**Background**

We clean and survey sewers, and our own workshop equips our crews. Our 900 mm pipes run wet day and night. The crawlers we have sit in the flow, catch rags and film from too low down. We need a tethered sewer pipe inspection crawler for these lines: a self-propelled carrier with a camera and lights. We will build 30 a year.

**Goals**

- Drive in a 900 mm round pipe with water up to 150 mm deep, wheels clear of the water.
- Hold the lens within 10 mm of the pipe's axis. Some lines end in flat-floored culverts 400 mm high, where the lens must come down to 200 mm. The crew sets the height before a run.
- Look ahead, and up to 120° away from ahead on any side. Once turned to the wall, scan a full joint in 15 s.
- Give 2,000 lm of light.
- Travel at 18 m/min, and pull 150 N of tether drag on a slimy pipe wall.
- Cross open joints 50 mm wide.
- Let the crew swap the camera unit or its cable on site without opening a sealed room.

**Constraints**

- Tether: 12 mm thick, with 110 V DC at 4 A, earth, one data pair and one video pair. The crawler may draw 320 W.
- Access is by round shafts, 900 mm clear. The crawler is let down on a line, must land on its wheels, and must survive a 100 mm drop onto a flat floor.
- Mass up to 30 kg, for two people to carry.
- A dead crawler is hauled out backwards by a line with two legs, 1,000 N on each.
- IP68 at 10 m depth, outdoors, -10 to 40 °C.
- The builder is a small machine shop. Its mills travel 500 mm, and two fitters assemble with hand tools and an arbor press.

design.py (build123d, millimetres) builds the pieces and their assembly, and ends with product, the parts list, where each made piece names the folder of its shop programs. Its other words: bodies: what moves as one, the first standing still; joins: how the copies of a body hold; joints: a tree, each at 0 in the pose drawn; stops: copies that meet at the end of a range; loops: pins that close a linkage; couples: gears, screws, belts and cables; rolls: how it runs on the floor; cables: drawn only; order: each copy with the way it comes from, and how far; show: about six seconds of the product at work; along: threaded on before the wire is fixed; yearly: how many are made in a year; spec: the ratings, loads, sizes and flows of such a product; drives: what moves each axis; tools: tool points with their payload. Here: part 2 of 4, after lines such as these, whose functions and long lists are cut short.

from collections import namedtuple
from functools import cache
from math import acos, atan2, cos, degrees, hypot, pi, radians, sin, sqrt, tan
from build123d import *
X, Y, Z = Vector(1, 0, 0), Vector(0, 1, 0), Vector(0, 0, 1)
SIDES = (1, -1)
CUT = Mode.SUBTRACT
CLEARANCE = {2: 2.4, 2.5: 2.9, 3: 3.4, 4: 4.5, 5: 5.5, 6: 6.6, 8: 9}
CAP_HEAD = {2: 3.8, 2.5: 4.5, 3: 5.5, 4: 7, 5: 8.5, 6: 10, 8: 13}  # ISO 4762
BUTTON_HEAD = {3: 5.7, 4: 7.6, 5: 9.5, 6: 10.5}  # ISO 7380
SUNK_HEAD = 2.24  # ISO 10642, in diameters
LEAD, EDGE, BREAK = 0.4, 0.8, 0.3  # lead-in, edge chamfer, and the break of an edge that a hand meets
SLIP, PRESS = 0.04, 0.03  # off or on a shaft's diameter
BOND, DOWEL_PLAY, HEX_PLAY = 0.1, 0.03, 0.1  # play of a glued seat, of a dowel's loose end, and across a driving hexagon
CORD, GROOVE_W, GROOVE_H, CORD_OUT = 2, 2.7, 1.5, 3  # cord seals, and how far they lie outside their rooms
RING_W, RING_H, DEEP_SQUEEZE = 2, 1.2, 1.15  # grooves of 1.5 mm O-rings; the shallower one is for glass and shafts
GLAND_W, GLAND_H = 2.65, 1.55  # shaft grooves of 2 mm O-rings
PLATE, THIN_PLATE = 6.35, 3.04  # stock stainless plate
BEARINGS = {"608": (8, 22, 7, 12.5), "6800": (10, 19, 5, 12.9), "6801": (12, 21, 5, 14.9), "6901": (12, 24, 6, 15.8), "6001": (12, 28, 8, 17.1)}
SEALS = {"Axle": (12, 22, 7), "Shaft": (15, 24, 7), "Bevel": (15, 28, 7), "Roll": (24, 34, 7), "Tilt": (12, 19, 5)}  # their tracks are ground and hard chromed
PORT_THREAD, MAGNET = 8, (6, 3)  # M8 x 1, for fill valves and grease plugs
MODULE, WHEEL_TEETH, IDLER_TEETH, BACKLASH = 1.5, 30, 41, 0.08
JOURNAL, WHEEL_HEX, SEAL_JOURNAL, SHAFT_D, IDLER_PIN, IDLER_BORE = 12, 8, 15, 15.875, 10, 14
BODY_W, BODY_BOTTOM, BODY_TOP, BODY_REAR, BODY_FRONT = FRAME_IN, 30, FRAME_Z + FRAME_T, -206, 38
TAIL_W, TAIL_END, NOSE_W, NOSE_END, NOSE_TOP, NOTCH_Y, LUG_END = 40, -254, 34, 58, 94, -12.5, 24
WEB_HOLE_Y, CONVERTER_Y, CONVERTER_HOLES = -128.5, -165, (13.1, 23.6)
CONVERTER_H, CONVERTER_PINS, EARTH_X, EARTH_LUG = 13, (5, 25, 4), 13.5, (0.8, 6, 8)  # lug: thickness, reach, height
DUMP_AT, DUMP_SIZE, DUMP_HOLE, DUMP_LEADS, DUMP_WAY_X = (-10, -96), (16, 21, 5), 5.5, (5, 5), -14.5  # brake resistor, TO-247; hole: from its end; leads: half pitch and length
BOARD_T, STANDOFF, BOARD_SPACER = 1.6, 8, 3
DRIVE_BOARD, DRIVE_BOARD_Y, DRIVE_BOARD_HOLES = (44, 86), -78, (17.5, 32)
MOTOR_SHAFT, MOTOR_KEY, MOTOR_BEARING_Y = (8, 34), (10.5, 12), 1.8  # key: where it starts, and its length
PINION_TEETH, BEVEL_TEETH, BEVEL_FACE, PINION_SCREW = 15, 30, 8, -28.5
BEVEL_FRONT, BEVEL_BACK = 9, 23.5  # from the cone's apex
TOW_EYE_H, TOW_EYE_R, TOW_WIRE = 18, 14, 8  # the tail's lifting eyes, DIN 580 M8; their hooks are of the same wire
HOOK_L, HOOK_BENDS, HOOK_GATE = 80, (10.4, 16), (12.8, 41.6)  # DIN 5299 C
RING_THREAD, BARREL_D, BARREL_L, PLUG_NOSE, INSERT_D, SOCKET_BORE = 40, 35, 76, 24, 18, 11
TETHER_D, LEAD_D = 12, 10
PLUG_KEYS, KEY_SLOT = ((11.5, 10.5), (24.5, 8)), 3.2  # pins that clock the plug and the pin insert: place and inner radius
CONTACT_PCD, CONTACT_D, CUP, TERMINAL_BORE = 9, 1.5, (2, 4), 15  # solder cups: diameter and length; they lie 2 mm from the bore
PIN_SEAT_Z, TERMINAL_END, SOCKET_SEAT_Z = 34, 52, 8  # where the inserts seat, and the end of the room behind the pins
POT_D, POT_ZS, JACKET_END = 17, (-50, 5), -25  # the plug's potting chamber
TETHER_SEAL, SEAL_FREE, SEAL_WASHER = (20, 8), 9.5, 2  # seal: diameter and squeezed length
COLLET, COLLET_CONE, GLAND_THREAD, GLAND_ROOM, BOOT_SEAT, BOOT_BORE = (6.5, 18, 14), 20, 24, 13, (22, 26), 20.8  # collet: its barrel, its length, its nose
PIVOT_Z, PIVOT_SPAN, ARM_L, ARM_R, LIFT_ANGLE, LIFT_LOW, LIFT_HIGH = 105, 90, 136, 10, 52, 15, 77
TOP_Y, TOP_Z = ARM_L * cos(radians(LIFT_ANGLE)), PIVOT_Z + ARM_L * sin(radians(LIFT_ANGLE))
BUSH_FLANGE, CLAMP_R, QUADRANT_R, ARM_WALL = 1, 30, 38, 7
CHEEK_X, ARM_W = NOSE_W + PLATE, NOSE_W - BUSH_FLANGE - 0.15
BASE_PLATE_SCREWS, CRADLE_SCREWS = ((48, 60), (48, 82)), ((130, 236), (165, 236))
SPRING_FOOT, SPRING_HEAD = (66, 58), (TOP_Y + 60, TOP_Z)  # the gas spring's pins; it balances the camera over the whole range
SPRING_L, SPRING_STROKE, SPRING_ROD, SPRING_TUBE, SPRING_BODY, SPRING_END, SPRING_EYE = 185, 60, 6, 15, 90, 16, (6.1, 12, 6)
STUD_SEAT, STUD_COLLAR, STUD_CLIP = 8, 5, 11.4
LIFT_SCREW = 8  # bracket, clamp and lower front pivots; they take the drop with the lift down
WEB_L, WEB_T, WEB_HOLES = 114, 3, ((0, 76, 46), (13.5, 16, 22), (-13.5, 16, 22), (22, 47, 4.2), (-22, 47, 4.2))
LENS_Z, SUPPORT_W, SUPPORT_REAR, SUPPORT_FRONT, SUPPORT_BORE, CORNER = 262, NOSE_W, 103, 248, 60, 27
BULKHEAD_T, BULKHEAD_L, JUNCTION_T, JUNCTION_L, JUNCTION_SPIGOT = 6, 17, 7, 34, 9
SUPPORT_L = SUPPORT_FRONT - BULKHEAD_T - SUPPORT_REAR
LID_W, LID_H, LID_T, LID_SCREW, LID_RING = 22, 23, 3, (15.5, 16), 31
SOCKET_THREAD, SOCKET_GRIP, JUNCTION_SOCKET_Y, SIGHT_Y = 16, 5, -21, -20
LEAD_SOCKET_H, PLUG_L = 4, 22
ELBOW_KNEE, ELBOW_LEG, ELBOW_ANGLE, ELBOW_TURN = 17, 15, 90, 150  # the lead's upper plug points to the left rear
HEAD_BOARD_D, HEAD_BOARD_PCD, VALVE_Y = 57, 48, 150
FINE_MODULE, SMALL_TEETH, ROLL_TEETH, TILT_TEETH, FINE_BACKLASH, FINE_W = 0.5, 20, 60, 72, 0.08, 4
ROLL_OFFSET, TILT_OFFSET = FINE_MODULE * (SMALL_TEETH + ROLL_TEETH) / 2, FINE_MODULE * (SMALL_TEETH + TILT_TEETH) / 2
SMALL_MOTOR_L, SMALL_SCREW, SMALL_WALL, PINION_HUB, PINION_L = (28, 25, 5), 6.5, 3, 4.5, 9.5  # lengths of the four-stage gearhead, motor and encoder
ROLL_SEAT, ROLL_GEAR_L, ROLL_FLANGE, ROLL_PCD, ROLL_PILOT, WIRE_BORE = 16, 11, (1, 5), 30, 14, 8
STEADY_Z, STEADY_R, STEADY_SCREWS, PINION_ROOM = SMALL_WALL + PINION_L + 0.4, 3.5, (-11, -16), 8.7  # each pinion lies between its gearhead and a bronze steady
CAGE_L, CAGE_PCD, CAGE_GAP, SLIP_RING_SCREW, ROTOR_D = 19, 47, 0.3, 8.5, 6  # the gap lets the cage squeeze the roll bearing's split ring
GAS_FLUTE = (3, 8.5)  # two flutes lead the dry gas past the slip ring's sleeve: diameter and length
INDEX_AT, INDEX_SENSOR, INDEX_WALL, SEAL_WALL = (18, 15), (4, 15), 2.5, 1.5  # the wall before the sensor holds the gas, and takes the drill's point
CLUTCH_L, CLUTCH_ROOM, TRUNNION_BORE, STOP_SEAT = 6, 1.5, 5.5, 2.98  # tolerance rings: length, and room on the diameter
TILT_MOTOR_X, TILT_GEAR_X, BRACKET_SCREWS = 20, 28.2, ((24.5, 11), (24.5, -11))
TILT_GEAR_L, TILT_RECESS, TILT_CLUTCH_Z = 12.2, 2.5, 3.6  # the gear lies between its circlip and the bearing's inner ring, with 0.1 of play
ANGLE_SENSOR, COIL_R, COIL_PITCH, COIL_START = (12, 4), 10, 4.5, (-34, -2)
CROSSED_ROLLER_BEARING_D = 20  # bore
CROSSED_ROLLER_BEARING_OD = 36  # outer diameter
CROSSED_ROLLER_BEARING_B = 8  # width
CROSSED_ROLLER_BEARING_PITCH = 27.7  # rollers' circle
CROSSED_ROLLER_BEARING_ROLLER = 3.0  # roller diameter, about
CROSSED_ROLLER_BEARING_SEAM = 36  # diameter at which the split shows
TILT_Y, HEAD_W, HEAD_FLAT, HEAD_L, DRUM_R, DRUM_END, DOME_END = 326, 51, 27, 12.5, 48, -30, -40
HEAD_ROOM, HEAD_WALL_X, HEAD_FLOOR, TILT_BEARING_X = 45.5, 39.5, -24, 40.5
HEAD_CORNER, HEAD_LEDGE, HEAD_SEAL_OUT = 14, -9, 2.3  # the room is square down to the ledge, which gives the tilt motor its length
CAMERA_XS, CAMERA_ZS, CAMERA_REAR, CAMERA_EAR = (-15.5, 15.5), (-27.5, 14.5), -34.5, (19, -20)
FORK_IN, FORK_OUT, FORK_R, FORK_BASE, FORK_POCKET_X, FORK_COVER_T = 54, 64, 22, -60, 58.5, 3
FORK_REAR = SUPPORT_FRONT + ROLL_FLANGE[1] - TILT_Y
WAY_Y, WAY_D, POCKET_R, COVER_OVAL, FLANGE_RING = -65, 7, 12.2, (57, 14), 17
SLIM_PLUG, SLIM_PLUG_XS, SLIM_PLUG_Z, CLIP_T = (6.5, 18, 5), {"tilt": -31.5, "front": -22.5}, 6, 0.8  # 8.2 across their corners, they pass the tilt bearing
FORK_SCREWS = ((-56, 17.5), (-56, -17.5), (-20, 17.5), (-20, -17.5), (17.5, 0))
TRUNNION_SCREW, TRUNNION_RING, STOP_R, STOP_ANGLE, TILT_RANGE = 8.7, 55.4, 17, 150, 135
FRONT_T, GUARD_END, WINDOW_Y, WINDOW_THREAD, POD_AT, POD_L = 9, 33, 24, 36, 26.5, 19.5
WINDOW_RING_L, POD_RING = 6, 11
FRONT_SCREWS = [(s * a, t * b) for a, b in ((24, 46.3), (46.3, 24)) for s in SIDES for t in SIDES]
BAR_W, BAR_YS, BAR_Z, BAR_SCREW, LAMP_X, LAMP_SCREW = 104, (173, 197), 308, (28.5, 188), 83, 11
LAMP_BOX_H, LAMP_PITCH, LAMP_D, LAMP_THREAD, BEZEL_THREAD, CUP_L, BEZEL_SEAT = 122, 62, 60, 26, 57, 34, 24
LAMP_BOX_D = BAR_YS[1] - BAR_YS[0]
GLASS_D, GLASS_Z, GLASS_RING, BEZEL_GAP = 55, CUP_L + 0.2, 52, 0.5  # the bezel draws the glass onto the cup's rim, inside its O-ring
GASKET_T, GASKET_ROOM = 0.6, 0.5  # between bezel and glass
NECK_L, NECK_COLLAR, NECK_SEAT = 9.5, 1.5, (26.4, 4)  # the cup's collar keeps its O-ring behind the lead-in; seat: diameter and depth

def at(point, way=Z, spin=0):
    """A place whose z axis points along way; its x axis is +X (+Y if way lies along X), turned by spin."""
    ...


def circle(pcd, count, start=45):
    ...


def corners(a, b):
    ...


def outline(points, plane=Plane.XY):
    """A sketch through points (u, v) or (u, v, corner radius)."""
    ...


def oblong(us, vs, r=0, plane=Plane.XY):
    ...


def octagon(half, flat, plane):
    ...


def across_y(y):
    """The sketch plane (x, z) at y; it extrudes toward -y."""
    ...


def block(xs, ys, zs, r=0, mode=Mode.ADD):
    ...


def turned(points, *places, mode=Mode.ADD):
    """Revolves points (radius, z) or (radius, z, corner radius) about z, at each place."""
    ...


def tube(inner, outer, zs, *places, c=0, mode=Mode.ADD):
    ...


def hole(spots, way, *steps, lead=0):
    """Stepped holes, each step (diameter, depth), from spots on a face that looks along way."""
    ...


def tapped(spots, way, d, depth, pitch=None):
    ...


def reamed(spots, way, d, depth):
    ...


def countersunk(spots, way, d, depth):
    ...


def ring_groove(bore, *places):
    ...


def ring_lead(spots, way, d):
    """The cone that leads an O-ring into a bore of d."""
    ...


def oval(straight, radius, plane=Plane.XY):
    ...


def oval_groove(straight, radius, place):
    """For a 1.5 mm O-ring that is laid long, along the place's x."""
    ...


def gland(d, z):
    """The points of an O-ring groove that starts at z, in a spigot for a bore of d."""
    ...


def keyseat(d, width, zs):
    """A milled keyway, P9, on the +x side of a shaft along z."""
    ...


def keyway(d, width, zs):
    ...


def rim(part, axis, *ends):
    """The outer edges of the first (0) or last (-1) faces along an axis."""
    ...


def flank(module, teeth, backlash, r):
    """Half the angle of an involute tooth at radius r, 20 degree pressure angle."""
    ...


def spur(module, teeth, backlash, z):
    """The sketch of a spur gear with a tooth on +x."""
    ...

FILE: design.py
# ---------------------------------------------------------------- lift; flat pieces lie in (y, z) of the product


def make_lift_plate():
    low, high, foot = PIVOT_Z - ARM_R, PIVOT_Z + ARM_R, SPRING_FOOT[1] - ARM_R
    with BuildPart() as plate:
        extrude(outline([(LUG_END + 0.5, low), (BODY_FRONT + 0.5, low), (BODY_FRONT + 0.5, foot, 3), (SPRING_FOOT[0] + ARM_R, foot, 9), (SPRING_FOOT[0] + ARM_R, low, 6), (PIVOT_SPAN, low), (PIVOT_SPAN, high), (LUG_END + 0.5, high, 2)]), PLATE)
        tube(0, 2 * ARM_R, (0, PLATE), at((PIVOT_SPAN, PIVOT_Z, 0)))
        hole([(y, z, PLATE) for y, z in BASE_PLATE_SCREWS], Z, (CLEARANCE[LIFT_SCREW], PLATE))
        hole([(y, PIVOT_Z, PLATE) for y in (PIVOT_SPAN, PIVOT_SPAN - CLAMP_R)], Z, (LIFT_SCREW, PLATE))
        hole([(*SPRING_FOOT, PLATE)], Z, (STUD_SEAT, PLATE))
    return plate.part


def make_cradle_plate():
    front, top = TOP_Y + PIVOT_SPAN, CRADLE_SCREWS[0][1] + 8
    with BuildPart() as plate:
        extrude(outline([(TOP_Y, TOP_Z - ARM_R), (front, TOP_Z - ARM_R), (front + ARM_R, TOP_Z), (front + ARM_R, top, 4), (TOP_Y + 34, top, 4), (TOP_Y + 14, TOP_Z + ARM_R, 6), (TOP_Y, TOP_Z + ARM_R)]), PLATE)
        tube(0, 2 * ARM_R, (0, PLATE), at((TOP_Y, TOP_Z, 0)), at((front, TOP_Z, 0)))
        hole([(y, z, PLATE) for y, z in CRADLE_SCREWS], Z, (CLEARANCE[5], PLATE))
        hole([(TOP_Y, TOP_Z, PLATE)], Z, (10, PLATE))
        hole([(front, TOP_Z, PLATE)], Z, (6, PLATE))
        hole([(*SPRING_HEAD, PLATE)], Z, (STUD_SEAT, PLATE))
    return plate.part


def make_spring_stud():
    """Pressed into its plate up to the collar; the gas spring's eye turns on it, behind a DIN 6799 clip"""
    seat, pin, end = (STUD_SEAT + SLIP) / 2, SPRING_ROD / 2, STUD_CLIP + 2.5
    with BuildPart() as stud:
        turned([(0, -6), (seat - LEAD, -6), (seat, LEAD - 6), (seat, 0), (6, 0), (6, STUD_COLLAR), (pin, STUD_COLLAR), (pin, STUD_CLIP), (2.5, STUD_CLIP), (2.5, STUD_CLIP + 0.8), (pin, STUD_CLIP + 0.8),
                (pin, end - LEAD), (pin - LEAD, end), (0, end)])
    return stud.part


def front_arm(quadrant):
    start, sweep = 180 - LIFT_HIGH, LIFT_HIGH - LIFT_LOW
    with BuildPart() as arm:
        with BuildSketch():
            SlotCenterPoint((ARM_L / 2, 0), (0, 0), 2 * ARM_R)
            if quadrant:  # the slot's ends are the lift's stops
                path = Edge.make_circle(CLAMP_R, start_angle=start, end_angle=start + sweep)
                SlotArc(path, 2 * (QUADRANT_R - CLAMP_R))
                Polygon((0, -ARM_R), (CLAMP_R, 0), tuple(path @ 0 + X * 5)[:2], tuple(path @ 0.5)[:2], tuple(path @ 1 - Y * 5)[:2], align=None)
                SlotArc(path, LIFT_SCREW + 0.2, mode=CUT)
        extrude(amount=PLATE)
        hole([(0, 0, PLATE)], Z, (12, PLATE))  # for the heavy pivot's bush
        hole([(ARM_L, 0, PLATE)], Z, (10, PLATE))
    return arm.part


def make_front_arm():
    return front_arm(False)


def make_quadrant_arm():
    return front_arm(True)


def make_rear_arm():
    """Along y from its lower pivot."""
    half, inner = ARM_W, ARM_W - ARM_WALL
    with BuildPart() as arm:
        with BuildSketch(Plane.YZ):
            SlotCenterPoint((ARM_L / 2, 0), (0, 0), 2 * ARM_R)
        extrude(amount=half, both=True)
        block((-inner, inner), (-ARM_L, 2 * ARM_L), (WEB_T - ARM_R, ARM_R), mode=CUT)
        for ys in ((-ARM_L, 0), (WEB_L, 2 * ARM_L)):
            block((-inner, inner), ys, (-ARM_R, 0), 3.5, CUT)
        for x, y, d in WEB_HOLES:
            hole([(x, y, WEB_T - ARM_R)], Z, (d, WEB_T))
        for s in SIDES:
            hole([(s * half, y, 0) for y in (0, ARM_L)], s * X, (6, ARM_WALL))
    return arm.part


# ---------------------------------------------------------------- camera support, about the roll axis


def make_support_housing():
    with BuildPart() as housing:
        extrude(octagon(SUPPORT_W, SUPPORT_W - 2, across_y(SUPPORT_L)), SUPPORT_L)
        for y, way in ((0, -Y), (SUPPORT_L, Y)):
            hole([(0, y, 0)], way, (SUPPORT_BORE, 14), (SUPPORT_BORE - 1, SUPPORT_L / 2), lead=EDGE)
            tapped([(x, y, z) for x, z in corners(CORNER, CORNER)], way, 4, 11)
        for s in SIDES:
            tapped([(s * BAR_SCREW[0], BAR_SCREW[1] - SUPPORT_REAR, SUPPORT_W)], Z, 5, 13)
            tapped([(s * SUPPORT_W, y - SUPPORT_REAR, z - LENS_Z) for y, z in CRADLE_SCREWS], s * X, 5, 11)
        hole([(0, VALVE_Y - SUPPORT_REAR, -SUPPORT_W)], -Z, (PORT_THREAD, 10))  # for the fill valve
    return housing.part


def make_bulkhead():
    """Along z, with its front face at 0."""
    r, length = (SUPPORT_BORE - SLIP) / 2, BULKHEAD_L - CAGE_GAP
    with BuildPart() as bulkhead:
        extrude(octagon(SUPPORT_W, SUPPORT_W - 2, Plane.XY.offset(-BULKHEAD_T)), BULKHEAD_T)
        chamfer(rim(bulkhead, Axis.Z, -1), EDGE)
        turned([(0, -length), (r - EDGE, -length), (r, EDGE - length), *gland(SUPPORT_BORE, -13), (r, -BULKHEAD_T), (0, -BULKHEAD_T)])
        hole([(0, 0, -length)], -Z, (CROSSED_ROLLER_BEARING_OD, CROSSED_ROLLER_BEARING_B - CAGE_GAP), (SEALS["Roll"][1], length - SEAL_WALL), (26, length), lead=LEAD)
        tapped([(x, y, -length) for x, y in circle(CAGE_PCD, 3, -90)], -Z, 3, 7)
        hole([(x, y, -length) for x, y in circle(CAGE_PCD, 2, 0)], -Z, (3, 5), lead=LEAD)  # for the cage's dowels
        hole([(INDEX_AT[0], -INDEX_AT[1], -length)], -Z, (INDEX_SENSOR[0] + BOND, length - INDEX_WALL))  # the index sensor looks through its floor
        countersunk([(x, y, 0) for x, y in corners(CORNER, CORNER)], Z, 4, BULKHEAD_T)
    return bulkhead.part


def make_roll_shaft():
    (a, b), bore, seat, pilot = ROLL_FLANGE, WIRE_BORE / 2, ROLL_SEAT / 2, (ROLL_PILOT - SLIP) / 2
    shoulder, clip = CROSSED_ROLLER_BEARING_B - BULKHEAD_L, -BULKHEAD_L - ROLL_GEAR_L
    with BuildPart() as shaft:
        turned([(bore, clip - 3), (seat - LEAD, clip - 3), (seat, clip - 3 + LEAD), (seat, clip - 1.1), (7.6, clip - 1.1), (7.6, clip), (seat, clip), (seat, 0.2 - BULKHEAD_L), (10 - LEAD, 0.2 - BULKHEAD_L),
                (10, 0.2 + LEAD - BULKHEAD_L), (10, shoulder), (12 - LEAD, shoulder), (12, shoulder + 1), (12, a), (20, a), (20, b), (pilot, b), (pilot, b + 2 - LEAD), (pilot - LEAD, b + 2), (bore, b + 2)])
        hole([(x, y, b) for x, y in circle(ROLL_PCD, 4)], Z, (4, b - a))
        hole([(0, s * bore, clip - 3) for s in SIDES], -Z, GAS_FLUTE)
    return shaft.part


def make_roll_gear():
    """Teeth from z = 0, then a hub that grips its shaft by a tolerance ring, and slips when the head is forced"""
    with BuildPart() as gear:
        extrude(spur(FINE_MODULE, ROLL_TEETH, FINE_BACKLASH, 0), FINE_W, dir=Z)
        tube(0, 24, (FINE_W, ROLL_GEAR_L))
        hole([(0, 0, ROLL_GEAR_L)], Z, (ROLL_SEAT + CLUTCH_ROOM, CLUTCH_L + 0.2), (ROLL_SEAT + DOWEL_PLAY, ROLL_GEAR_L), lead=0.3)
    return gear.part


def make_tilt_gear():
    """Its tolerance ring lies in a groove. The nose stops on the bearing's inner ring, and the circlip lies in the recess"""
    seat, nose = BEARINGS["6800"][0], TILT_GEAR_L - 1.4
    with BuildPart() as gear:
        extrude(spur(FINE_MODULE, TILT_TEETH, FINE_BACKLASH, 0), FINE_W, dir=Z)
        tube(0, 18, (FINE_W, nose))
        tube(0, 12.6, (nose, TILT_GEAR_L))
        hole([(0, 0, TILT_GEAR_L)], Z, (seat + DOWEL_PLAY, TILT_GEAR_L), lead=0.3)
        hole([(0, 0, 0)], -Z, (20, TILT_RECESS))
        tube(0, seat + CLUTCH_ROOM, (TILT_CLUTCH_Z, TILT_CLUTCH_Z + CLUTCH_L + 0.2), mode=CUT)
    return gear.part


def make_head_pinion():
    """Bonded to its motor's shaft, with a set screw on the flat"""
    hub, width = 8.4, PINION_L - PINION_HUB
    with BuildPart() as pinion:
        extrude(spur(FINE_MODULE, SMALL_TEETH, FINE_BACKLASH, 0), width, dir=Z)
        tube(0, hub, (width, PINION_L))
        hole([(0, 0, PINION_L)], Z, (3 + DOWEL_PLAY, PINION_L), lead=0.3)
        hole([(hub / 2, 0, PINION_L - PINION_HUB / 2)], X, (2, hub / 2))
    return pinion.part


def make_pinion_steady():
    """Bears the end of the motor's shaft, which centres it while its screws are tightened"""
    with BuildPart() as steady:
        extrude(oval(-STEADY_SCREWS[1], STEADY_R, Plane((STEADY_SCREWS[1] / 2, 0, 0))), THIN_PLATE)
        hole([(0, 0, THIN_PLATE)], Z, (3 + DOWEL_PLAY, THIN_PLATE))
        hole([(x, 0, THIN_PLATE) for x in STEADY_SCREWS], Z, (2, THIN_PLATE))
    return steady.part


def make_roll_cage():
    """Clamps the roll bearing's outer ring, and carries motor, steady and slip ring"""
    floor, step, r = SMALL_WALL - CAGE_L, STEADY_Z - CAGE_L, SUPPORT_BORE / 2 - 2
    with BuildPart() as cage:
        tube(0, 2 * r, (-CAGE_L, 0))
        with BuildSketch() as room:
            Circle(16)
            with Locations((0, ROLL_OFFSET)):
                Rectangle(2 * PINION_ROOM, 2 * ROLL_OFFSET)
        extrude(room.sketch, floor, mode=CUT)
        block((-r, 0), (ROLL_OFFSET - STEADY_R - 0.5, r), (step, 0), mode=CUT)
        hole([(x, ROLL_OFFSET, step) for x in STEADY_SCREWS], Z, (CLEARANCE[2], STEADY_Z))
        hole([(0, 0, floor)], Z, (9, SMALL_WALL))
        hole([(0, ROLL_OFFSET, floor)], Z, (8, SMALL_WALL))
        hole([(s * SMALL_SCREW, ROLL_OFFSET, floor) for s in SIDES], Z, (CLEARANCE[2], SMALL_WALL))
        hole([(s * SLIP_RING_SCREW, 0, floor) for s in SIDES], Z, (2, SMALL_WALL))
        hole([(x, y, 0) for x, y in circle(CAGE_PCD, 3, -90)], Z, (CLEARANCE[3], CAGE_L))
        hole([(INDEX_AT[0], -INDEX_AT[1], 0)], Z, (CLEARANCE[INDEX_SENSOR[0]], CAGE_L))  # for the index sensor's tail and lead
        hole([(x, y, 0) for x, y in circle(CAGE_PCD, 2, 0)], Z, (3 + DOWEL_PLAY, CAGE_L), lead=LEAD)
    return cage.part


def make_junction_block():
    r = (SUPPORT_BORE - SLIP) / 2
    with BuildPart() as junction:
        extrude(octagon(SUPPORT_W, SUPPORT_W - 2, across_y(0)), JUNCTION_T)
        extrude(oblong((-LID_W, LID_W), (-LID_H, LID_H), 3, across_y(-JUNCTION_T)), JUNCTION_L - JUNCTION_T)
        turned([(0, 0), (r, 0), *gland(SUPPORT_BORE, 3), (r, JUNCTION_SPIGOT - EDGE), (r - EDGE, JUNCTION_SPIGOT), (0, JUNCTION_SPIGOT)], at((0, 0, 0), Y))
        hole([(0, -JUNCTION_L, 0)], -Y, (28, JUNCTION_L + JUNCTION_SPIGOT))
        ring_groove(LID_RING, at((0, -JUNCTION_L, 0), -Y))
        tapped([(x, -JUNCTION_L, z) for x, z in corners(*LID_SCREW)], -Y, 3, 6)
        hole([(x, 0, z) for x, z in corners(CORNER, CORNER)], Y, (CLEARANCE[4], JUNCTION_T))
        tapped([(x, JUNCTION_SPIGOT, z) for x, z in circle(HEAD_BOARD_PCD, 3, 90)], Y, 3, 6.5)
        for s in SIDES:
            hole([(s * LID_W, JUNCTION_SOCKET_Y, 0)], s * X, (SOCKET_THREAD, LID_W - 10))
        hole([(0, JUNCTION_SOCKET_Y, -LID_H)], -Z, (SOCKET_THREAD, LID_H - 10))
        block((-13, 13), (SIGHT_Y - 7, SIGHT_Y + 7), (LID_H - 3, LID_H), 5, CUT)  # seat of the damp indicator
        hole([(0, SIGHT_Y, LID_H - 3)], Z, (3.2, 8))
    return junction.part


def lid(socket):
    with BuildPart() as cover:
        block((-LID_W, LID_W), (-LID_H, LID_H), (0, LID_T), 3)
        chamfer(rim(cover, Axis.Z, -1), EDGE)
        hole([(x, y, LID_T) for x, y in corners(*LID_SCREW)], Z, (CLEARANCE[3], LID_T))
        if socket:
            hole([(0, 0, LID_T)], Z, (SOCKET_THREAD, LID_T))
    return cover.part


def make_blank_lid():
    return lid(False)


def make_socket_lid():
    return lid(True)


def make_drive_board():
    (w, l) = DRIVE_BOARD
    with BuildPart() as board:
        block((-w / 2, w / 2), (-l / 2, l / 2), (0, BOARD_T), 6)
        hole([(x, y, BOARD_T) for x, y in corners(*DRIVE_BOARD_HOLES)], Z, (3.2, BOARD_T))
    return board.part


def make_head_board():
    with BuildPart() as board:
        tube(0, HEAD_BOARD_D, (0, BOARD_T))
        hole([(x, y, BOARD_T) for x, y in circle(HEAD_BOARD_PCD, 3, -90)], Z, (3.2, BOARD_T))
        hole([(0, 0, BOARD_T)], Z, (9, BOARD_T))
    return board.part


# ---------------------------------------------------------------- lamps


def make_lamp_bar():
    with BuildPart() as bar:
        block((-BAR_W, BAR_W), BAR_YS, (0, PLATE), 2)
        countersunk([(s * x, y, PLATE) for s in SIDES for x, y in (BAR_SCREW, *[(LAMP_X + t * LAMP_SCREW, sum(BAR_YS) / 2) for t in SIDES])], Z, 5, PLATE)
    return bar.part


def make_bar_spacer():
    height = BAR_Z - LENS_Z - SUPPORT_W
    with BuildPart() as spacer:
        block((-SUPPORT_W, SUPPORT_W), BAR_YS, (0, height), 2)
        hole([(s * BAR_SCREW[0], BAR_SCREW[1], height) for s in SIDES], Z, (CLEARANCE[5], height))
    return spacer.part


def make_lamp_box():
    """About the middle of its front face."""
    half = LAMP_BOX_H / 2
    with BuildPart() as box:
        extrude(oblong((-LID_W, LID_W), (-half, half), 3, across_y(0)), LAMP_BOX_D)
        for z in (LAMP_PITCH / 2, -LAMP_PITCH / 2):
            hole([(0, 0, z)], Y, NECK_SEAT, (LAMP_THREAD, NECK_L + 2), (LAMP_THREAD - 1, LAMP_BOX_D))
            ring_lead([(0, 0, z)], Y, NECK_SEAT[0])  # tumbling rounds its edges
            ring_groove(LID_RING, at((0, -LAMP_BOX_D, z), -Y))
            tapped([(a, -LAMP_BOX_D, z + b) for a, b in corners(*LID_SCREW)], -Y, 3, 6)
        tapped([(s * LAMP_SCREW, -LAMP_BOX_D / 2, half) for s in SIDES], Z, 5, 11)
        hole([(0, -LAMP_BOX_D / 2, -half)], -Z, (14, 11.5), (12.5, half + LAMP_PITCH / 2))  # wire way
    return box.part


def make_lamp_cup():
    neck, thread, r, ledge = LAMP_THREAD / 2, BEZEL_THREAD / 2, LAMP_D / 2, GLASS_Z - DEEP_SQUEEZE
    relief = -NECK_COLLAR - GLAND_W
    with BuildPart() as cup:
        turned([(9.5, -NECK_L), (neck - 0.7, -NECK_L), (neck, 0.7 - NECK_L), (neck, relief), (neck - 1, relief), (neck - 1, -NECK_COLLAR), (neck, -NECK_COLLAR), (neck, 0),
                (20, 0), (r, 14, 14), (r, BEZEL_SEAT - BREAK), (r - BREAK, BEZEL_SEAT), (thread - 1, BEZEL_SEAT), (thread - 1, BEZEL_SEAT + 2), (thread, BEZEL_SEAT + 2),
                (thread, ledge - 0.6), (thread - 0.6, ledge), (GLASS_RING / 2, ledge), (GLASS_RING / 2, GLASS_Z), (25.2, GLASS_Z), (25.2, 24), (16, 5), (9.5, 4)])  # takes an MR16 lamp
    return cup.part


def make_lamp_bezel():
    thread, r, seat, lip = BEZEL_THREAD / 2, LAMP_D / 2, GLASS_D / 2 + 0.1, GLASS_Z + 3 + GASKET_ROOM
    with BuildPart() as bezel:
        turned([(thread, BEZEL_SEAT + BEZEL_GAP), (r - BREAK, BEZEL_SEAT + BEZEL_GAP), (r, BEZEL_SEAT + BEZEL_GAP + BREAK), (r, CUP_L + 4.5), (r - 1.5, CUP_L + 6), (25, CUP_L + 6), (24, CUP_L + 5), (24, lip),
                (seat, lip), (seat, GLASS_Z + 1.4), (thread, GLASS_Z + 1.4)])
    return bezel.part


# ---------------------------------------------------------------- fork and head, about the tilt axis


def arm_outline(x):
    with BuildSketch(Plane.YZ.offset(x)) as arm:
        with Locations((FORK_REAR / 2, 0)):
            Rectangle(-FORK_REAR, 2 * FORK_R)
        Circle(FORK_R)
    return arm.sketch


def make_fork():
    """The wires run dry from the roll shaft through the left arm, which O-rings seal at flange, cover and trunnion."""
    on_side = lambda x: Plane((x, -COVER_OVAL[0] / 2, 0), x_dir=Y, z_dir=X * (x / abs(x)))
    with BuildPart() as fork:
        extrude(arm_outline(0), FORK_OUT, both=True)
        block((-FORK_IN, FORK_IN), (FORK_BASE, -FORK_BASE), (-FORK_R, FORK_R), 7, CUT)
        for s in SIDES:  # pockets and seats
            extrude(oval(COVER_OVAL[0], POCKET_R, on_side(s * FORK_POCKET_X)), FORK_OUT, mode=CUT)
            hole([(s * FORK_POCKET_X, 0, 0)], s * X, (JOURNAL, FORK_POCKET_X - FORK_IN), lead=LEAD)
            hole([(s * FORK_POCKET_X, 0, t * TRUNNION_SCREW) for t in SIDES], s * X, (3, FORK_POCKET_X - FORK_IN))
            tapped([(s * FORK_OUT, y, z) for y, z in FORK_SCREWS], s * X, 3, 6)
        oval_groove(*COVER_OVAL, Location(on_side(-FORK_OUT)))
        hole([(-FORK_POCKET_X, WAY_Y, 0)], -X, (WAY_D, FORK_POCKET_X - 4))
        hole([(0, FORK_REAR, 0)], -Y, (ROLL_PILOT, FORK_BASE - FORK_REAR - 1.5), lead=LEAD)
        ring_groove(FLANGE_RING, at((0, FORK_REAR, 0), -Y))
        hole([(INDEX_AT[0], FORK_REAR, INDEX_AT[1])], -Y, (MAGNET[0] + BOND, MAGNET[1] + 0.5))  # the index magnet's glue covers it
        hole([(x, FORK_BASE, z) for x, z in circle(ROLL_PCD, 4)], Y, (7.6, 5), (CLEARANCE[4], FORK_BASE - FORK_REAR))
        hole([(FORK_OUT, 0, STOP_R)], X, (STOP_SEAT, FORK_OUT - FORK_IN))
    return fork.part


def make_fork_cover():
    with BuildPart() as cover:
        extrude(arm_outline(0), FORK_COVER_T)
        chamfer(rim(cover, Axis.X, -1), EDGE)
        countersunk([(FORK_COVER_T, y, z) for y, z in FORK_SCREWS], X, 3, FORK_COVER_T)
    return cover.part


def trunnion(wired):
    """Along z, measured from the middle of the head"""
    seat, j, shoulder = BEARINGS["6800"][0] / 2, (JOURNAL - SLIP / 2) / 2, TILT_BEARING_X + BEARINGS["6800"][2] + 0.1
    start, end, flange = HEAD_WALL_X if wired else TILT_GEAR_X, FORK_POCKET_X + 2, POCKET_R - 0.4
    with BuildPart() as pin:
        turned([(0, start), (seat - LEAD, start), (seat, start + LEAD), (seat, shoulder), (j - 0.3, shoulder), (j, shoulder + 0.6), (j, FORK_POCKET_X), (flange, FORK_POCKET_X), (flange, end), (0, end)])
        hole([(0, s * TRUNNION_SCREW, end) for s in SIDES], Z, (CLEARANCE[3], 2))
        if wired:
            hole([(0, 0, end)], Z, (TRUNNION_BORE, end - start), lead=2)
            hole([(0, 0, start)], -Z, (TRUNNION_BORE, 2), lead=1)
            tube(JOURNAL - 2 * DEEP_SQUEEZE, JOURNAL, (TRUNNION_RING, TRUNNION_RING + RING_W), mode=CUT)
        else:
            hole([(0, 0, start)], -Z, (MAGNET[0] + BOND, MAGNET[1]))  # for the angle sensor's magnet
            tube(9.6, JOURNAL, (start + TILT_RECESS - 1.1, start + TILT_RECESS), mode=CUT)  # DIN 471 groove
    return pin.part


def make_trunnion():
    return trunnion(False)


def make_wire_trunnion():
    return trunnion(True)


def drum():
    """The turned back of the head, about y."""
    with BuildSketch() as back:
        with BuildLine():
            Polyline((0, DOME_END), (0, -HEAD_L), (DRUM_R, -HEAD_L), (DRUM_R, DRUM_END), (DRUM_R - 4, DRUM_END - 4))
            TangentArc((0, DOME_END), (DRUM_R - 4, DRUM_END - 4), tangent=(1, 0))
        make_face()
    return back.sketch


STOP_PINS = [(s * STOP_R * sin(radians(STOP_ANGLE)), STOP_R * cos(radians(STOP_ANGLE))) for s in SIDES]


def head_mouth(out=0):
    """The outline (x, z) of the room's square mouth, or a line so far outside it."""
    span = (-HEAD_WALL_X - out, HEAD_WALL_X + out)
    return oblong(span, span, HEAD_CORNER + out)


def make_head_shell():
    with BuildPart() as shell:
        extrude(octagon(HEAD_W, HEAD_FLAT, across_y(HEAD_L)), 2 * HEAD_L)
        revolve(drum(), Axis.Y)
        with BuildSketch(across_y(HEAD_L)) as room:
            Circle(HEAD_ROOM)
            Rectangle(2 * HEAD_WALL_X, 2 * HEAD_WALL_X, mode=Mode.INTERSECT)
            fillet(room.vertices(), 10)
        extrude(room.sketch, HEAD_L - HEAD_FLOOR, mode=CUT)
        extrude(across_y(HEAD_L) * head_mouth(), HEAD_L - HEAD_LEDGE, dir=-Y, mode=CUT)
        extrude(oblong(*[(a - 2, b + 2) for a, b in (CAMERA_XS, CAMERA_ZS)], 7, across_y(HEAD_FLOOR)), HEAD_FLOOR - CAMERA_REAR + 0.5, mode=CUT)  # the camera reaches into the dome
        extrude(across_y(HEAD_L) * (head_mouth(HEAD_SEAL_OUT + RING_W / 2) - head_mouth(HEAD_SEAL_OUT - RING_W / 2)), RING_H, dir=-Y, mode=CUT)
        hole([(0, 0, -HEAD_W)], -Z, (5, HEAD_W - HEAD_WALL_X), lead=(SUNK_HEAD - 1) * 5 / 2)  # vent, opened to purge the camera with dry gas
        tapped([(x, HEAD_L, z) for x, z in FRONT_SCREWS], Y, 3, 7.5)
        tapped([(x, HEAD_FLOOR, z) for x, z in BRACKET_SCREWS], Y, 3, 7)
        for s in SIDES:
            hole([(s * HEAD_W, 0, 0)], s * X, (BEARINGS["6800"][1], HEAD_W - TILT_BEARING_X), (15, HEAD_W - HEAD_WALL_X), lead=LEAD)
        reamed([(HEAD_W, y, z) for y, z in STOP_PINS], X, STOP_SEAT, 5.5)
    return shell.part

def make_head_front():
    face = HEAD_L + FRONT_T
    with BuildPart() as front:
        extrude(octagon(HEAD_W, HEAD_FLAT, across_y(face)), FRONT_T)
        chamfer(rim(front, Axis.Y, -1), 1.2)
        with BuildSketch(across_y(GUARD_END)) as guard:
            Circle(22)
            RectangleRounded(20, 84, 4)
            fillet([v for v in guard.vertices() if 15 < abs(v.Y) < 25], 3.5)
        extrude(guard.sketch, GUARD_END - face)
        chamfer(rim(front, Axis.Y, -1), EDGE)
        hole([(0, GUARD_END, 0)], Y, (WINDOW_THREAD, WINDOW_RING_L + 0.5), (WINDOW_THREAD - 1.5, GUARD_END - WINDOW_Y), (26, GUARD_END - HEAD_L))
        ring_groove(28, at((0, WINDOW_Y, 0), Y))
        hole([(x, face, z) for x, z in corners(POD_AT, POD_AT)], Y, (8, FRONT_T))
        ring_groove(POD_RING, *[at((x, face, z), Y) for x, z in corners(POD_AT, POD_AT)])
        hole([(x, face, z) for x, z in FRONT_SCREWS], Y, (6.2, 3.3), (CLEARANCE[3], FRONT_T))
        tapped([(s * CAMERA_EAR[0], HEAD_L, CAMERA_EAR[1]) for s in SIDES], -Y, 2.5, 5)
        extrude(oblong((TILT_GEAR_X - 1.7, TILT_GEAR_X + 6.3), (-17.5, 17.5), 3.5, across_y(face - 2)), FRONT_T, mode=CUT)  # room for the tilt gear
    return front.part


def make_window_ring():
    r, top = WINDOW_THREAD / 2, WINDOW_RING_L
    with BuildPart() as ring:
        turned([(14, 0), (r - 0.5, 0), (r, 0.5), (r, top - 0.5), (r - 0.5, top), (14.5, top), (14, top - 0.5)])
        hole([(s * 15.8, 0, top) for s in SIDES], Z, (1.5, 2))  # for a pin spanner
    return ring.part


def make_lamp_pod():
    with BuildPart() as pod:
        turned([(2.25, -FRONT_T), (3.4, -FRONT_T), (4, 0.6 - FRONT_T), (4, -2), (3.3, -2), (3.3, 0), (12, 0), (15, 5, 8), (15, POD_L, 1.2), (13, POD_L), (13, 5), (2.25, 5)])
    return pod.part


def make_tilt_bracket():
    """A foot with a wall for the motor, a post for the pinion's steady, and a tongue for the angle sensor"""
    wall, post, sole, tongue = TILT_MOTOR_X + SMALL_WALL, TILT_MOTOR_X + STEADY_Z, HEAD_FLOOR + 8, ANGLE_SENSOR[0] / 2 + 1
    low, high = TILT_OFFSET - 8, TILT_OFFSET + 8
    with BuildPart() as bracket:
        extrude(outline([(HEAD_FLOOR, -low), (sole, -low), (sole, -tongue, 1.6), (tongue, -tongue, 2), (tongue, tongue, 2), (sole, tongue, 1.6), (sole, low, 1.6), (9.5, low, 3), (9.5, high, 3), (HEAD_FLOOR, high)],
                        Plane.YZ.offset(TILT_MOTOR_X)), SMALL_WALL)
        extrude(outline([(HEAD_FLOOR, -low), (sole, -low), (sole, low + 4, 1.6), (-PINION_ROOM, low + 4), (-PINION_ROOM, high - 2), (HEAD_FLOOR, high - 2)], Plane.YZ.offset(wall)), TILT_GEAR_X - 0.5 - wall)
        block((wall, post), (HEAD_FLOOR, -PINION_ROOM), (low + 4, high - 2))
        hole([(wall, 0, TILT_OFFSET)], X, (8, SMALL_WALL))
        hole([(wall, s * SMALL_SCREW, TILT_OFFSET) for s in SIDES], X, (CLEARANCE[2], SMALL_WALL))
        hole([(post, y, TILT_OFFSET) for y in STEADY_SCREWS], X, (CLEARANCE[2], STEADY_Z))
        hole([(x, HEAD_FLOOR, z) for x, z in BRACKET_SCREWS], -Y, (CLEARANCE[3], sole - HEAD_FLOOR))
    return bracket.part


# ---------------------------------------------------------------- bought parts


def hexagon(flats, zs, mode=Mode.ADD):
    extrude(outline(circle(flats / cos(pi / 6), 6, 0), Plane.XY.offset(zs[0])), zs[1] - zs[0], mode=mode)


def make_screw(standard, d, length):
    r, tip = d / 2, [(0, -length), (0.39 * d, -length), (d / 2, 0.11 * d - length)]
    small_key = {2: 0.9, 3: 2, 4: 2.5, 5: 3, 6: 4}.get(d)
    with BuildPart() as screw:
        if standard == "ISO4762":
            turned([*tip, (r, 0), (CAP_HEAD[d] / 2, 0), (CAP_HEAD[d] / 2, 0.9 * d), (CAP_HEAD[d] / 2 - 0.08 * d, d), (0, d)])
            hexagon({2: 1.5, 2.5: 2, 3: 2.5, 4: 3, 5: 4, 6: 5, 8: 6}[d], (0.45 * d, d), CUT)
        elif standard == "ISO7380":
            head = BUTTON_HEAD[d] / 2
            turned([*tip, (r, 0), (head, 0), (head, 0.08 * d), (0.9 * head, 0.23 * d), (0.68 * head, 0.42 * d), (0.42 * head, 0.55 * d), (0, 0.55 * d)])
            hexagon(small_key, (0.2 * d, d), CUT)
        elif standard == "ISO10642":
            turned([*tip, (r, r - SUNK_HEAD * r), (SUNK_HEAD * r, 0), (0, 0)])
            hexagon(small_key, (-0.44 * d, 0), CUT)
        else:
            turned([*tip, (r, 0), (0, 0)])
            hexagon({2: 0.9, 3: 1.5, 4: 2}[d], (-0.39 * length, 0), CUT)
    return screw.part


def make_ring(inner, outer, length, c=0):
    with BuildPart() as ring:
        tube(inner, outer, (0, length), c=c)
    return ring.part


def make_inner_ring(kind):
    bore, _, width, split = BEARINGS[kind]
    with BuildPart() as ring:
        turned([(bore / 2, 0.3), (bore / 2 + 0.3, 0), (split / 2, 0), (split / 2, width), (bore / 2 + 0.3, width), (bore / 2, width - 0.3)])
    return ring.part


def make_outer_ring(kind):
    _, outer, width, split = BEARINGS[kind]
    return make_ring(split + 0.6, outer, width, 0.3)


def make_crossed_roller_bearing_outer_ring():
    p, h, c = CROSSED_ROLLER_BEARING_PITCH / 2, CROSSED_ROLLER_BEARING_ROLLER * 0.707, CROSSED_ROLLER_BEARING_B / 2
    with BuildPart() as ring:
        with BuildSketch(Plane.XZ):
            with BuildLine():  # the V is the rollers' track
                Polyline((p + 0.25, 0), (CROSSED_ROLLER_BEARING_OD / 2, 0), (CROSSED_ROLLER_BEARING_OD / 2, CROSSED_ROLLER_BEARING_B), (p + 0.25, CROSSED_ROLLER_BEARING_B), (p + 0.25, c + h), (p + 0.25 + h, c), (p + 0.25, c - h), close=True)
            make_face()
        revolve(axis=Axis.Z)
        chamfer(ring.edges().filter_by(GeomType.CIRCLE).group_by(SortBy.RADIUS)[-1], CROSSED_ROLLER_BEARING_B * 0.05)
        with BuildSketch(Plane.XZ):  # the seam between its two halves
            with Locations((CROSSED_ROLLER_BEARING_SEAM / 2, c)):
                Rectangle(0.8, CROSSED_ROLLER_BEARING_B * 0.04)
        revolve(axis=Axis.Z, mode=Mode.SUBTRACT)
    return ring.part


def make_crossed_roller_bearing_inner_ring():
    p, h, c = CROSSED_ROLLER_BEARING_PITCH / 2, CROSSED_ROLLER_BEARING_ROLLER * 0.707, CROSSED_ROLLER_BEARING_B / 2
    with BuildPart() as ring:
        with BuildSketch(Plane.XZ):
            with BuildLine():
                Polyline((CROSSED_ROLLER_BEARING_D / 2, 0), (p - 0.25, 0), (p - 0.25, c - h), (p, c - h), (p + h, c), (p, c + h), (p - 0.25, c + h), (p - 0.25, CROSSED_ROLLER_BEARING_B), (CROSSED_ROLLER_BEARING_D / 2, CROSSED_ROLLER_BEARING_B), close=True)
            make_face()
        revolve(axis=Axis.Z)
        chamfer(ring.edges().filter_by(GeomType.CIRCLE).group_by(SortBy.RADIUS)[0], CROSSED_ROLLER_BEARING_B * 0.05)
    return ring.part


def make_o_ring(bore, cord):
    with BuildPart() as ring:
        Torus((bore + cord) / 2, cord / 2)
    return ring.part


def make_cord(room):
    path = room.faces()[0].outer_wire().offset_2d(CORD_OUT)
    with BuildPart() as cord:
        with BuildSketch(Plane(path @ 0, z_dir=path % 0)) as section:
            Circle(CORD / 2)
        sweep(section.sketch, path)
    return cord.part


def make_laid_ring(line, *sizes):
    path = line(*sizes).faces()[0].outer_wire()
    with BuildPart() as ring:
        with BuildSketch(Plane(path @ 0, z_dir=path % 0)) as section:
            Circle(0.75)
        sweep(section.sketch, path)
    return ring.part


def make_lip_seal(shaft, outer, width):
    """Two lips back to back, with grease between them."""
    r, o, middle = shaft / 2, outer / 2, width / 2
    half = [(r, 0.2 * width), (r + 0.5, 0.3), (r + 1.4, 0.3), (r + 1.6, middle - 0.6), (o - 1, middle - 0.6), (o - 1, 0), (o - 0.3, 0), (o, 0.3)]
    with BuildPart() as seal:
        turned([(r + 0.8, middle), *half, *[(a, width - z) for a, z in half[::-1]]])
    return seal.part


def make_circlip(inner, outer, thick, gap):
    with BuildPart() as clip:
        tube(inner, outer, (0, thick))
        block((-gap / 2, gap / 2), (-outer, 0), (0, thick), mode=CUT)
    return clip.part


def make_key(form, width, length):
    """Form A has round ends, form B square ones."""
    with BuildPart() as key:
        with BuildSketch(Plane.YZ):
            with Locations((0, length / 2)):
                if form == "A":
                    SlotOverall(length, width, rotation=90)
                else:
                    Rectangle(width, length)
        extrude(amount=width)
    return key.part


def bevel(teeth, mate, bore, hub, front, back):
    """A straight bevel gear whose cone's apex is the origin, with a tooth on +x."""
    cone, reach = atan2(teeth, mate), MODULE * hypot(teeth, mate) / 2
    inner, virtual = 1 - BEVEL_FACE / reach, teeth / cos(cone)
    point = lambda up, f=1: (f * (reach * sin(cone) + up * cos(cone)), f * (up * sin(cone) - reach * cos(cone)))
    heel, toe = point(-1.9 * MODULE), point(-1.6 * MODULE, inner)
    ups = [MODULE * k for k in (-1.25, -0.5, 0, 0.4, 0.75, 1.15)]

    def gap(f):
        side = []
        for up in ups:
            r = MODULE * virtual / 2 + up
            a = pi / virtual - flank(MODULE, virtual, 0.16, r)
            u, z = point(r * cos(a) - MODULE * virtual / 2, f)
            side.append((u, f * r * sin(a), z))
        return Wire.make_polygon(side + [(u, -v, z) for u, v, z in side[::-1]])

    with BuildPart() as gear:
        turned([(bore / 2, -front), (toe[0] - 0.5, -front), toe, point(MODULE, inner), point(MODULE), heel, (hub / 2, heel[1] - 1.5 * (teeth > mate) - 0.3), (hub / 2, -back), (bore / 2, -back)])
        space = Solid.make_loft([gap(inner - 0.08), gap(1.08)], ruled=True)
        add([Rot(0, 0, 360 * (k + 0.5) / teeth) * space for k in range(teeth)], mode=CUT)
    return gear.part


def make_bevel_gear():
    with BuildPart() as gear:
        add(bevel(BEVEL_TEETH, PINION_TEETH, JOURNAL, 24, BEVEL_FRONT, BEVEL_BACK))
        keyway(JOURNAL, 4, (-BEVEL_BACK, 0))
    return gear.part


def make_bevel_pinion():
    with BuildPart() as pinion:
        add(bevel(PINION_TEETH, BEVEL_TEETH, MOTOR_SHAFT[0], 18, 16, 33))
        keyway(MOTOR_SHAFT[0], 2, (-33, 0))
        hole([(9, 0, PINION_SCREW)], X, (4, 9))
    return pinion.part


def make_gear_motor(d, lengths, boss, shaft, screws, thread):
    """Gearhead, motor and encoder run down -z from the front face."""
    r, (head, can, length) = d / 2, (sum(lengths[:k]) for k in (1, 2, 3))
    with BuildPart() as motor:
        turned([(0, -length), (0.88 * r, -length), (0.88 * r, -can), (r - 0.2, -can), (r - 0.2, -head), (r, -head), (r, 0), (boss / 2 - SLIP / 2, 0), (boss / 2 - SLIP / 2, 1.5), (0, 1.5)])
        hole([(0, 0, 1.5)], Z, (shaft + 0.1, 6.5))
        hole([(x, y, 0) for x, y in screws], Z, (thread, 2 * thread + 1))
    return motor.part


def make_keyed_motor_shaft():
    (d, length), (start, key) = MOTOR_SHAFT, MOTOR_KEY
    with BuildPart() as shaft:
        tube(0, d - SLIP / 2, (-5, length), c=0.3)  # f7
        keyseat(d, 2, (start, start + key))
    return shaft.part


def make_flatted_motor_shaft(d, length, flat):
    with BuildPart() as shaft:
        tube(0, d, (-5, length), c=0.3)
        block((flat, d), (-d, d), (SMALL_WALL, SMALL_WALL + PINION_HUB + 0.5), mode=CUT)
    return shaft.part


def make_converter():
    with BuildPart() as brick:
        block((-18.4, 18.4), (-29, 29), (0, CONVERTER_H), 2)
        hole([(x, y, CONVERTER_H) for x, y in corners(*CONVERTER_HOLES)], Z, (3.3, CONVERTER_H))
        tube(0, 2, (0, CONVERTER_PINS[2]), *[at((x, y, CONVERTER_H)) for x, y in corners(*CONVERTER_PINS[:2])])
    return brick.part


def make_box(width, length, height):
    with BuildPart() as case:
        block((-width / 2, width / 2), (-length / 2, length / 2), (0, height), 1)
    return case.part


def make_brake_resistor():
    """About its screw, with its cooled face at z = 0 and its leads toward +y."""
    (width, length, thick), (half, reach) = DUMP_SIZE, DUMP_LEADS
    with BuildPart() as resistor:
        block((-width / 2, width / 2), (-DUMP_HOLE, length - DUMP_HOLE), (0, thick), 0.5)
        tube(0, 1.5, (0, reach), *[at((s * half, length - DUMP_HOLE, 3), Y) for s in SIDES])
        hole([(0, 0, thick)], Z, (3.6, thick))
    return resistor.part


def make_plug_clip():
    """Two sprung jaws with hooks, whose lead-in spreads them."""
    inner, outer, hook = SLIM_PLUG[0] / 2 - 0.1, SLIM_PLUG[0] / 2 + CLIP_T, SLIM_PLUG[2] + CLIP_T
    half = [(outer, 0), (outer, hook + 1.6), (inner + 0.2, hook + 1.6), (inner - 0.6, hook + 0.3), (inner - 0.6, hook), (inner, hook), (inner, CLIP_T)]
    with BuildPart() as clip:
        extrude(outline([*half, *[(-x, z) for x, z in half[::-1]]], Plane.XZ), 5, both=True)
    return clip.part


def make_earth_lug():
    thick, reach, height = EARTH_LUG
    with BuildPart() as lug:
        tube(0, 8, (0, thick))
        block((0, reach), (-1.6, 1.6), (0, thick))
        tube(0, 3.2, (0, height), at((reach, 0, 0)))
        hole([(0, 0, thick)], Z, (4.3, thick))
    return lug.part


def make_standoff():
    with BuildPart() as post:
        hexagon(5.5, (0, STANDOFF))
        tube(0, 3, (-6, 0))
        hole([(0, 0, STANDOFF)], Z, (3, 6))
    return post.part


def make_eye_bolt(d, length, collar, height, ring, wire):
    r, brim = d / 2, collar / 2
    with BuildPart() as eye:
        turned([(0, -length), (r - 0.6, -length), (r, 0.6 - length), (r, 0), (brim, 0), (brim, 3), (brim - 2.5, 7), (0, 7)])
        with Locations(at((0, 0, height), Y)):
            Torus(ring, wire / 2)
    return eye.part


def make_snap_hook():
    """The eye bears at the origin; the load pulls to +z, and the gate lies on +x."""
    (small, big), (low, tip), wire = HOOK_BENDS, HOOK_GATE, TOW_WIRE / 2
    high = HOOK_L - 3 * wire - big
    turn = 180 + 2 * degrees(atan2(big - small, high - small + wire))
    with BuildPart() as hook:
        with BuildLine(Plane.XZ):
            Line((small, tip), (small, high))
            top = CenterArc((small - big, high), big, 0, turn)
            end = CenterArc((0, small - wire), small, turn, 360 - turn)
            Line(top @ 1, end @ 0)
            Line(end @ 1, (small, low))
        with BuildSketch(Plane((small, 0, low))):
            Circle(wire)
        sweep()
    return hook.part


def make_snap_gate():
    with BuildPart() as gate:
        tube(0, TOW_WIRE + 0.6, HOOK_GATE, at((HOOK_BENDS[0], 0, 0)), c=0.3)
    return gate.part


CONTACTS = [(0, 0), *circle(CONTACT_PCD, 6, 0)]


def make_insert(pins):
    """The pin insert is clocked by a groove, the socket insert by a rib; both lie on -y."""
    r, half = (INSERT_D - BOND) / 2, (KEY_SLOT - BOND) / 2
    with BuildPart() as insert:
        tube(0, 2 * r, (0, 12), c=0.3)
        tube(0, CUP[0], (-CUP[1], 0) if pins else (12, 12 + CUP[1]), *[at((x, y, 0)) for x, y in CONTACTS])
        if pins:
            tube(0, CONTACT_D, (12, 20), *[at((x, y, 0)) for x, y in CONTACTS])
            block((-half, half), (-r, BOND - PLUG_KEYS[1][1]), (0, 12), mode=CUT)
        else:
            hole([(x, y, 0) for x, y in CONTACTS], -Z, (CONTACT_D, 7))
            block((-half, half), (-r - 1, 1 - r), (0.5, 8))
    return insert.part


def make_plug_resin():
    """Fills the chamber round the solder cups, the cores, the splayed aramid braid and the jacket's end"""
    back, front = POT_ZS
    with BuildPart() as resin:
        tube(0, POT_D - SLIP, POT_ZS)
        tube(0, TERMINAL_BORE - SLIP, (front, SOCKET_SEAT_Z))
        hole([(0, 0, back)], -Z, (TETHER_D, JACKET_END - back))
        hole([(x, y, SOCKET_SEAT_Z) for x, y in CONTACTS], Z, CUP, (CONTACT_D, SOCKET_SEAT_Z - JACKET_END))
    return resin.part


def make_collet():
    r, bore, (barrel, length, nose) = TETHER_SEAL[0] / 2, TETHER_D / 2, COLLET
    with BuildPart() as collet:
        turned([(bore, 0), (r - 0.1, 0), (r - 0.1, barrel), (r, barrel), (nose / 2, barrel + (r - nose / 2) / tan(radians(COLLET_CONE))), (nose / 2, length), (bore, length, 0.6)])
        with BuildSketch(Plane.XY.offset(1.5)) as slits:
            with PolarLocations((bore + r) / 2, 6):
                Rectangle(r, 0.8)
        extrude(slits.sketch, length, mode=CUT)
    return collet.part


def make_fill_valve():
    with BuildPart() as valve:
        turned([(0, -5), (3.5, -5), (PORT_THREAD / 2, -4.5), (PORT_THREAD / 2, 7), (5, 7), (5, 17, 1.5), (0, 17)])
        hexagon(12, (0, 4))
    return valve.part


def spring_eye():
    bore, outer, thick = SPRING_EYE
    with BuildPart() as eye:
        block((-0.4 * outer, 0.4 * outer), (-thick / 2, thick / 2), (0, SPRING_END - 3))
        tube(0, outer, (-thick / 2, thick / 2), at((0, 0, 0), Y))
        tube(0, 0.9 * outer, (SPRING_END - 3, SPRING_END))
        hole([(0, thick / 2, 0)], Y, (bore, thick))
    return eye.part


def make_gas_spring_tube():
    """Along z from its eye, whose pin lies along y."""
    r, bore, end = SPRING_TUBE / 2, SPRING_ROD / 2 + 0.1, SPRING_END + SPRING_BODY
    with BuildPart() as cylinder:
        add(spring_eye())
        turned([(0, SPRING_END), (r, SPRING_END, 2), (r, end - 10), (r - 0.6, end - 9), (r, end - 8), (r, end, 1.5), (bore, end), (bore, SPRING_END + 6), (0, SPRING_END + 6)])
    return cylinder.part


def make_gas_spring_rod():
    with BuildPart() as rod:
        add(spring_eye())
        tube(0, SPRING_ROD, (SPRING_END, SPRING_L - SPRING_STROKE - SPRING_END - 8))
    return rod.part


def make_boot():
    """A bend relief, stretched over the gland screw's tail."""
    r, bore, depth = BARREL_D / 2 - 0.2, BOOT_BORE / 2, BOOT_SEAT[1]
    ribs = [p for z in (-6, -13, -20) for p in ((r, z), (r - 1, z - 0.7), (r - 1, z - 1.5), (r, z - 2.2))]
    with BuildPart() as boot:
        turned([(bore + 1, -0.3), (r, -0.3), *ribs, (r, -29, 3), (12, -44), (9.5, -56), (7.5, -71), (TETHER_D / 2, -71), (TETHER_D / 2, -depth), (bore, -depth), (bore, -1.3)])
    return boot.part


def make_pivot_bush(bore, flange):
    i, o, brim = bore / 2 + 0.02, bore / 2 + 1, flange / 2
    with BuildPart() as bush:
        turned([(i, -6.5), (o - 0.3, -6.5), (o, -5.7), (o, 0), (brim, 0), (brim, BUSH_FLANGE), (i, BUSH_FLANGE)])
    return bush.part


def make_pivot_screw(d, head, height, socket):
    r, shoulder, brim, top = d / 2, d / 2 + 0.99, head / 2, 8 + height
    with BuildPart() as screw:
        turned([(0, -6), (r - 0.6, -6), (r, -5.4), (r, 0), (shoulder, 0), (shoulder, 8), (brim, 8), (brim, top - 0.8), (brim - 0.8, top), (0, top)])
        hexagon(socket, (top - 3.3, top), CUT)
    return screw.part


def make_slip_ring():
    with BuildPart() as ring:
        turned([(0, -22), (6.2, -22), (6.2, -2), (11.5, -2), (11.5, 0), (0, 0)])
        hole([(s * SLIP_RING_SCREW, 0, 0) for s in SIDES], Z, (CLEARANCE[2], 2))
        hole([(0, 0, 0)], Z, (5.1, 4))
    return ring.part


def make_slip_ring_rotor():
    r = ROTOR_D / 2
    with BuildPart() as rotor:
        turned([(0, -4), (2.5, -4), (2.5, 0.5), (r, 0.5), (r, 10.6), (r - LEAD, 11), (0, 11)])
    return rotor.part


def make_zoom_camera():
    ear, ear_z = CAMERA_EAR
    with BuildPart() as camera:
        extrude(oblong(CAMERA_XS, CAMERA_ZS, 2, across_y(HEAD_L - 2)), HEAD_L - 2 - CAMERA_REAR)
        extrude(oblong((-ear - 3.5, ear + 3.5), (ear_z - 4, ear_z + 4), 2, across_y(HEAD_L)), 2)
        turned([(0, 0), (12.5, 0), (12.5, 13), (10.5, 13), (9, 11.5), (0, 12.5)], at((0, HEAD_L - 2, 0), Y))
        hole([(s * ear, HEAD_L, ear_z) for s in SIDES], Y, (CLEARANCE[2.5], 2))
    return camera.part


def make_lamp():
    with BuildPart() as lamp:
        turned([(0, -6), (9, -6), (9, 4), (9.5, 4), (16, 5), (25, 24.5), (25, CUP_L), (22, CUP_L), (8, 14), (0, 14)])
        tube(0, 1.5, (-13, -6), *[at((s * 2.67, 0, 0)) for s in SIDES])
    return lamp.part


def make_lamp_holder():
    with BuildPart() as holder:
        tube(0, 17, (-14, -6), c=0.5)
        hole([(s * 2.67, 0, -6) for s in SIDES], Z, (1.5, 7.2))
    return holder.part


def make_panel_socket(height):
    with BuildPart() as socket:
        tube(0, SOCKET_THREAD, (-SOCKET_GRIP, height + 8))
        tube(0, 25, (0, 2))
        hexagon(22, (2, min(height, 13)))
        if height > 13:
            turned([(0, 13), (12, 13), (12, 18), (9, 19), (9, height), (0, height)])
    return socket.part


def make_cable_plug():
    with BuildPart() as plug:
        turned([(SOCKET_THREAD / 2, 0), (9.3, 0), (9.3, 9), (10.3, 10), (10.3, PLUG_L - 1), (9.3, PLUG_L), (0, PLUG_L), (0, 8), (SOCKET_THREAD / 2, 8)])
    return plug.part


def make_plug_sleeve():
    with BuildPart() as sleeve:
        turned([(0, PLUG_L), (7.5, PLUG_L), (7, 28), (4.6, 38), (0, 38)])
    return sleeve.part


ELBOW = Pos(0, 0, ELBOW_KNEE) * Rot(0, ELBOW_ANGLE, 0)  # the outer leg, in the plug's own frame


def make_elbow_plug():
    r, nut = 7, 10
    with BuildPart() as plug:
        turned([(SOCKET_THREAD / 2, 0), (9.8, 0), (10.3, 0.5), (10.3, nut - 1), (9.3, nut), (r + 1, nut), (r + 1, ELBOW_KNEE + r + 1, 3), (0, ELBOW_KNEE + r + 1), (0, 8), (SOCKET_THREAD / 2, 8)])
        turned([(0, 0), (r - 0.5, 0), (r - 0.5, ELBOW_LEG, 1), (0, ELBOW_LEG)], ELBOW)
    return plug.part


def make_screw_plug(d, length, collar, socket):
    r = d / 2
    with BuildPart() as plug:
        turned([(0, -length), (r - 0.07 * d, -length), (r, 0.07 * d - length), (r, 0), (collar / 2, 0), (collar / 2, 3), (0, 3)])
        hexagon(socket, (2 - socket, 3), CUT)
    return plug.part


def make_damp_indicator():
    with BuildPart() as indicator:
        block((-12.9, 12.9), (-6.9, 6.9), (0, 3.5), 5)
    return indicator.part


# ---------------------------------------------------------------- list of pieces

ALUMINIUM, STAINLESS, GEAR_STEEL, BRASS = "aluminium 6061-T6", "stainless steel 316", "alloy steel 42CrMo4", "brass C360"
BRIGHT, BLACK, STEEL = "aluminium", "black anodised", "stainless steel"
MADE = {
    (ALUMINIUM, BRIGHT): ["Body", "Belly plate", "Carrier", "Motor plate", "Bevel steady", "Bearing spacer", "Bevel spacer", "Right side case", "Left side case", "Side cover", "Wheel hub",
                          "Rear arm", "Bulkhead", "Roll cage", "Bar spacer", "Fork", "Fork cover", "Head shell", "Lamp pod", "Tilt bracket"],
    (ALUMINIUM, "grey anodised"): ["Connector foot"],
    (ALUMINIUM, BLACK): ["Ladder frame", "Shaft housing", "Bevel housing", "Support housing", "Junction block", "Blank lid", "Socket lid", "Lamp box", "Lamp cup", "Lamp bezel", "Head front", "Window ring"],
    (STAINLESS, STEEL): ["Connector housing", "Gland screw", "Plug barrel", "Plug ring", "Thrust ring", "Inner half shaft", "Outer half shaft", "Coupling", "Axle", "Wheel collar", "Wheel cap", "Roll shaft", "Trunnion",
                         "Clamp tab", "Front tab", "Lift plate", "Cradle plate", "Front arm", "Quadrant arm", "Lamp bar", "Tail block", "Tow block", "Side block", "Wire trunnion", "Spring stud"],
    (GEAR_STEEL, "steel"): ["Wheel gear", "Drive gear", "Idler gear", "Head pinion"],
    (BRASS, "brass"): ["Roll gear", "Tilt gear"],
    ("phosphor bronze", "bronze"): ["Idler bush", "Pinion steady"],
    ("rubber NBR", "black rubber"): ["Tyre"],
    ("FR4", "green plastic"): ["Drive board", "Head board"],
    ("stainless steel 303", STEEL): ["Inner bearing spacer", "Inner bevel spacer"],
}
PIECES, SHAPES = {}, {}
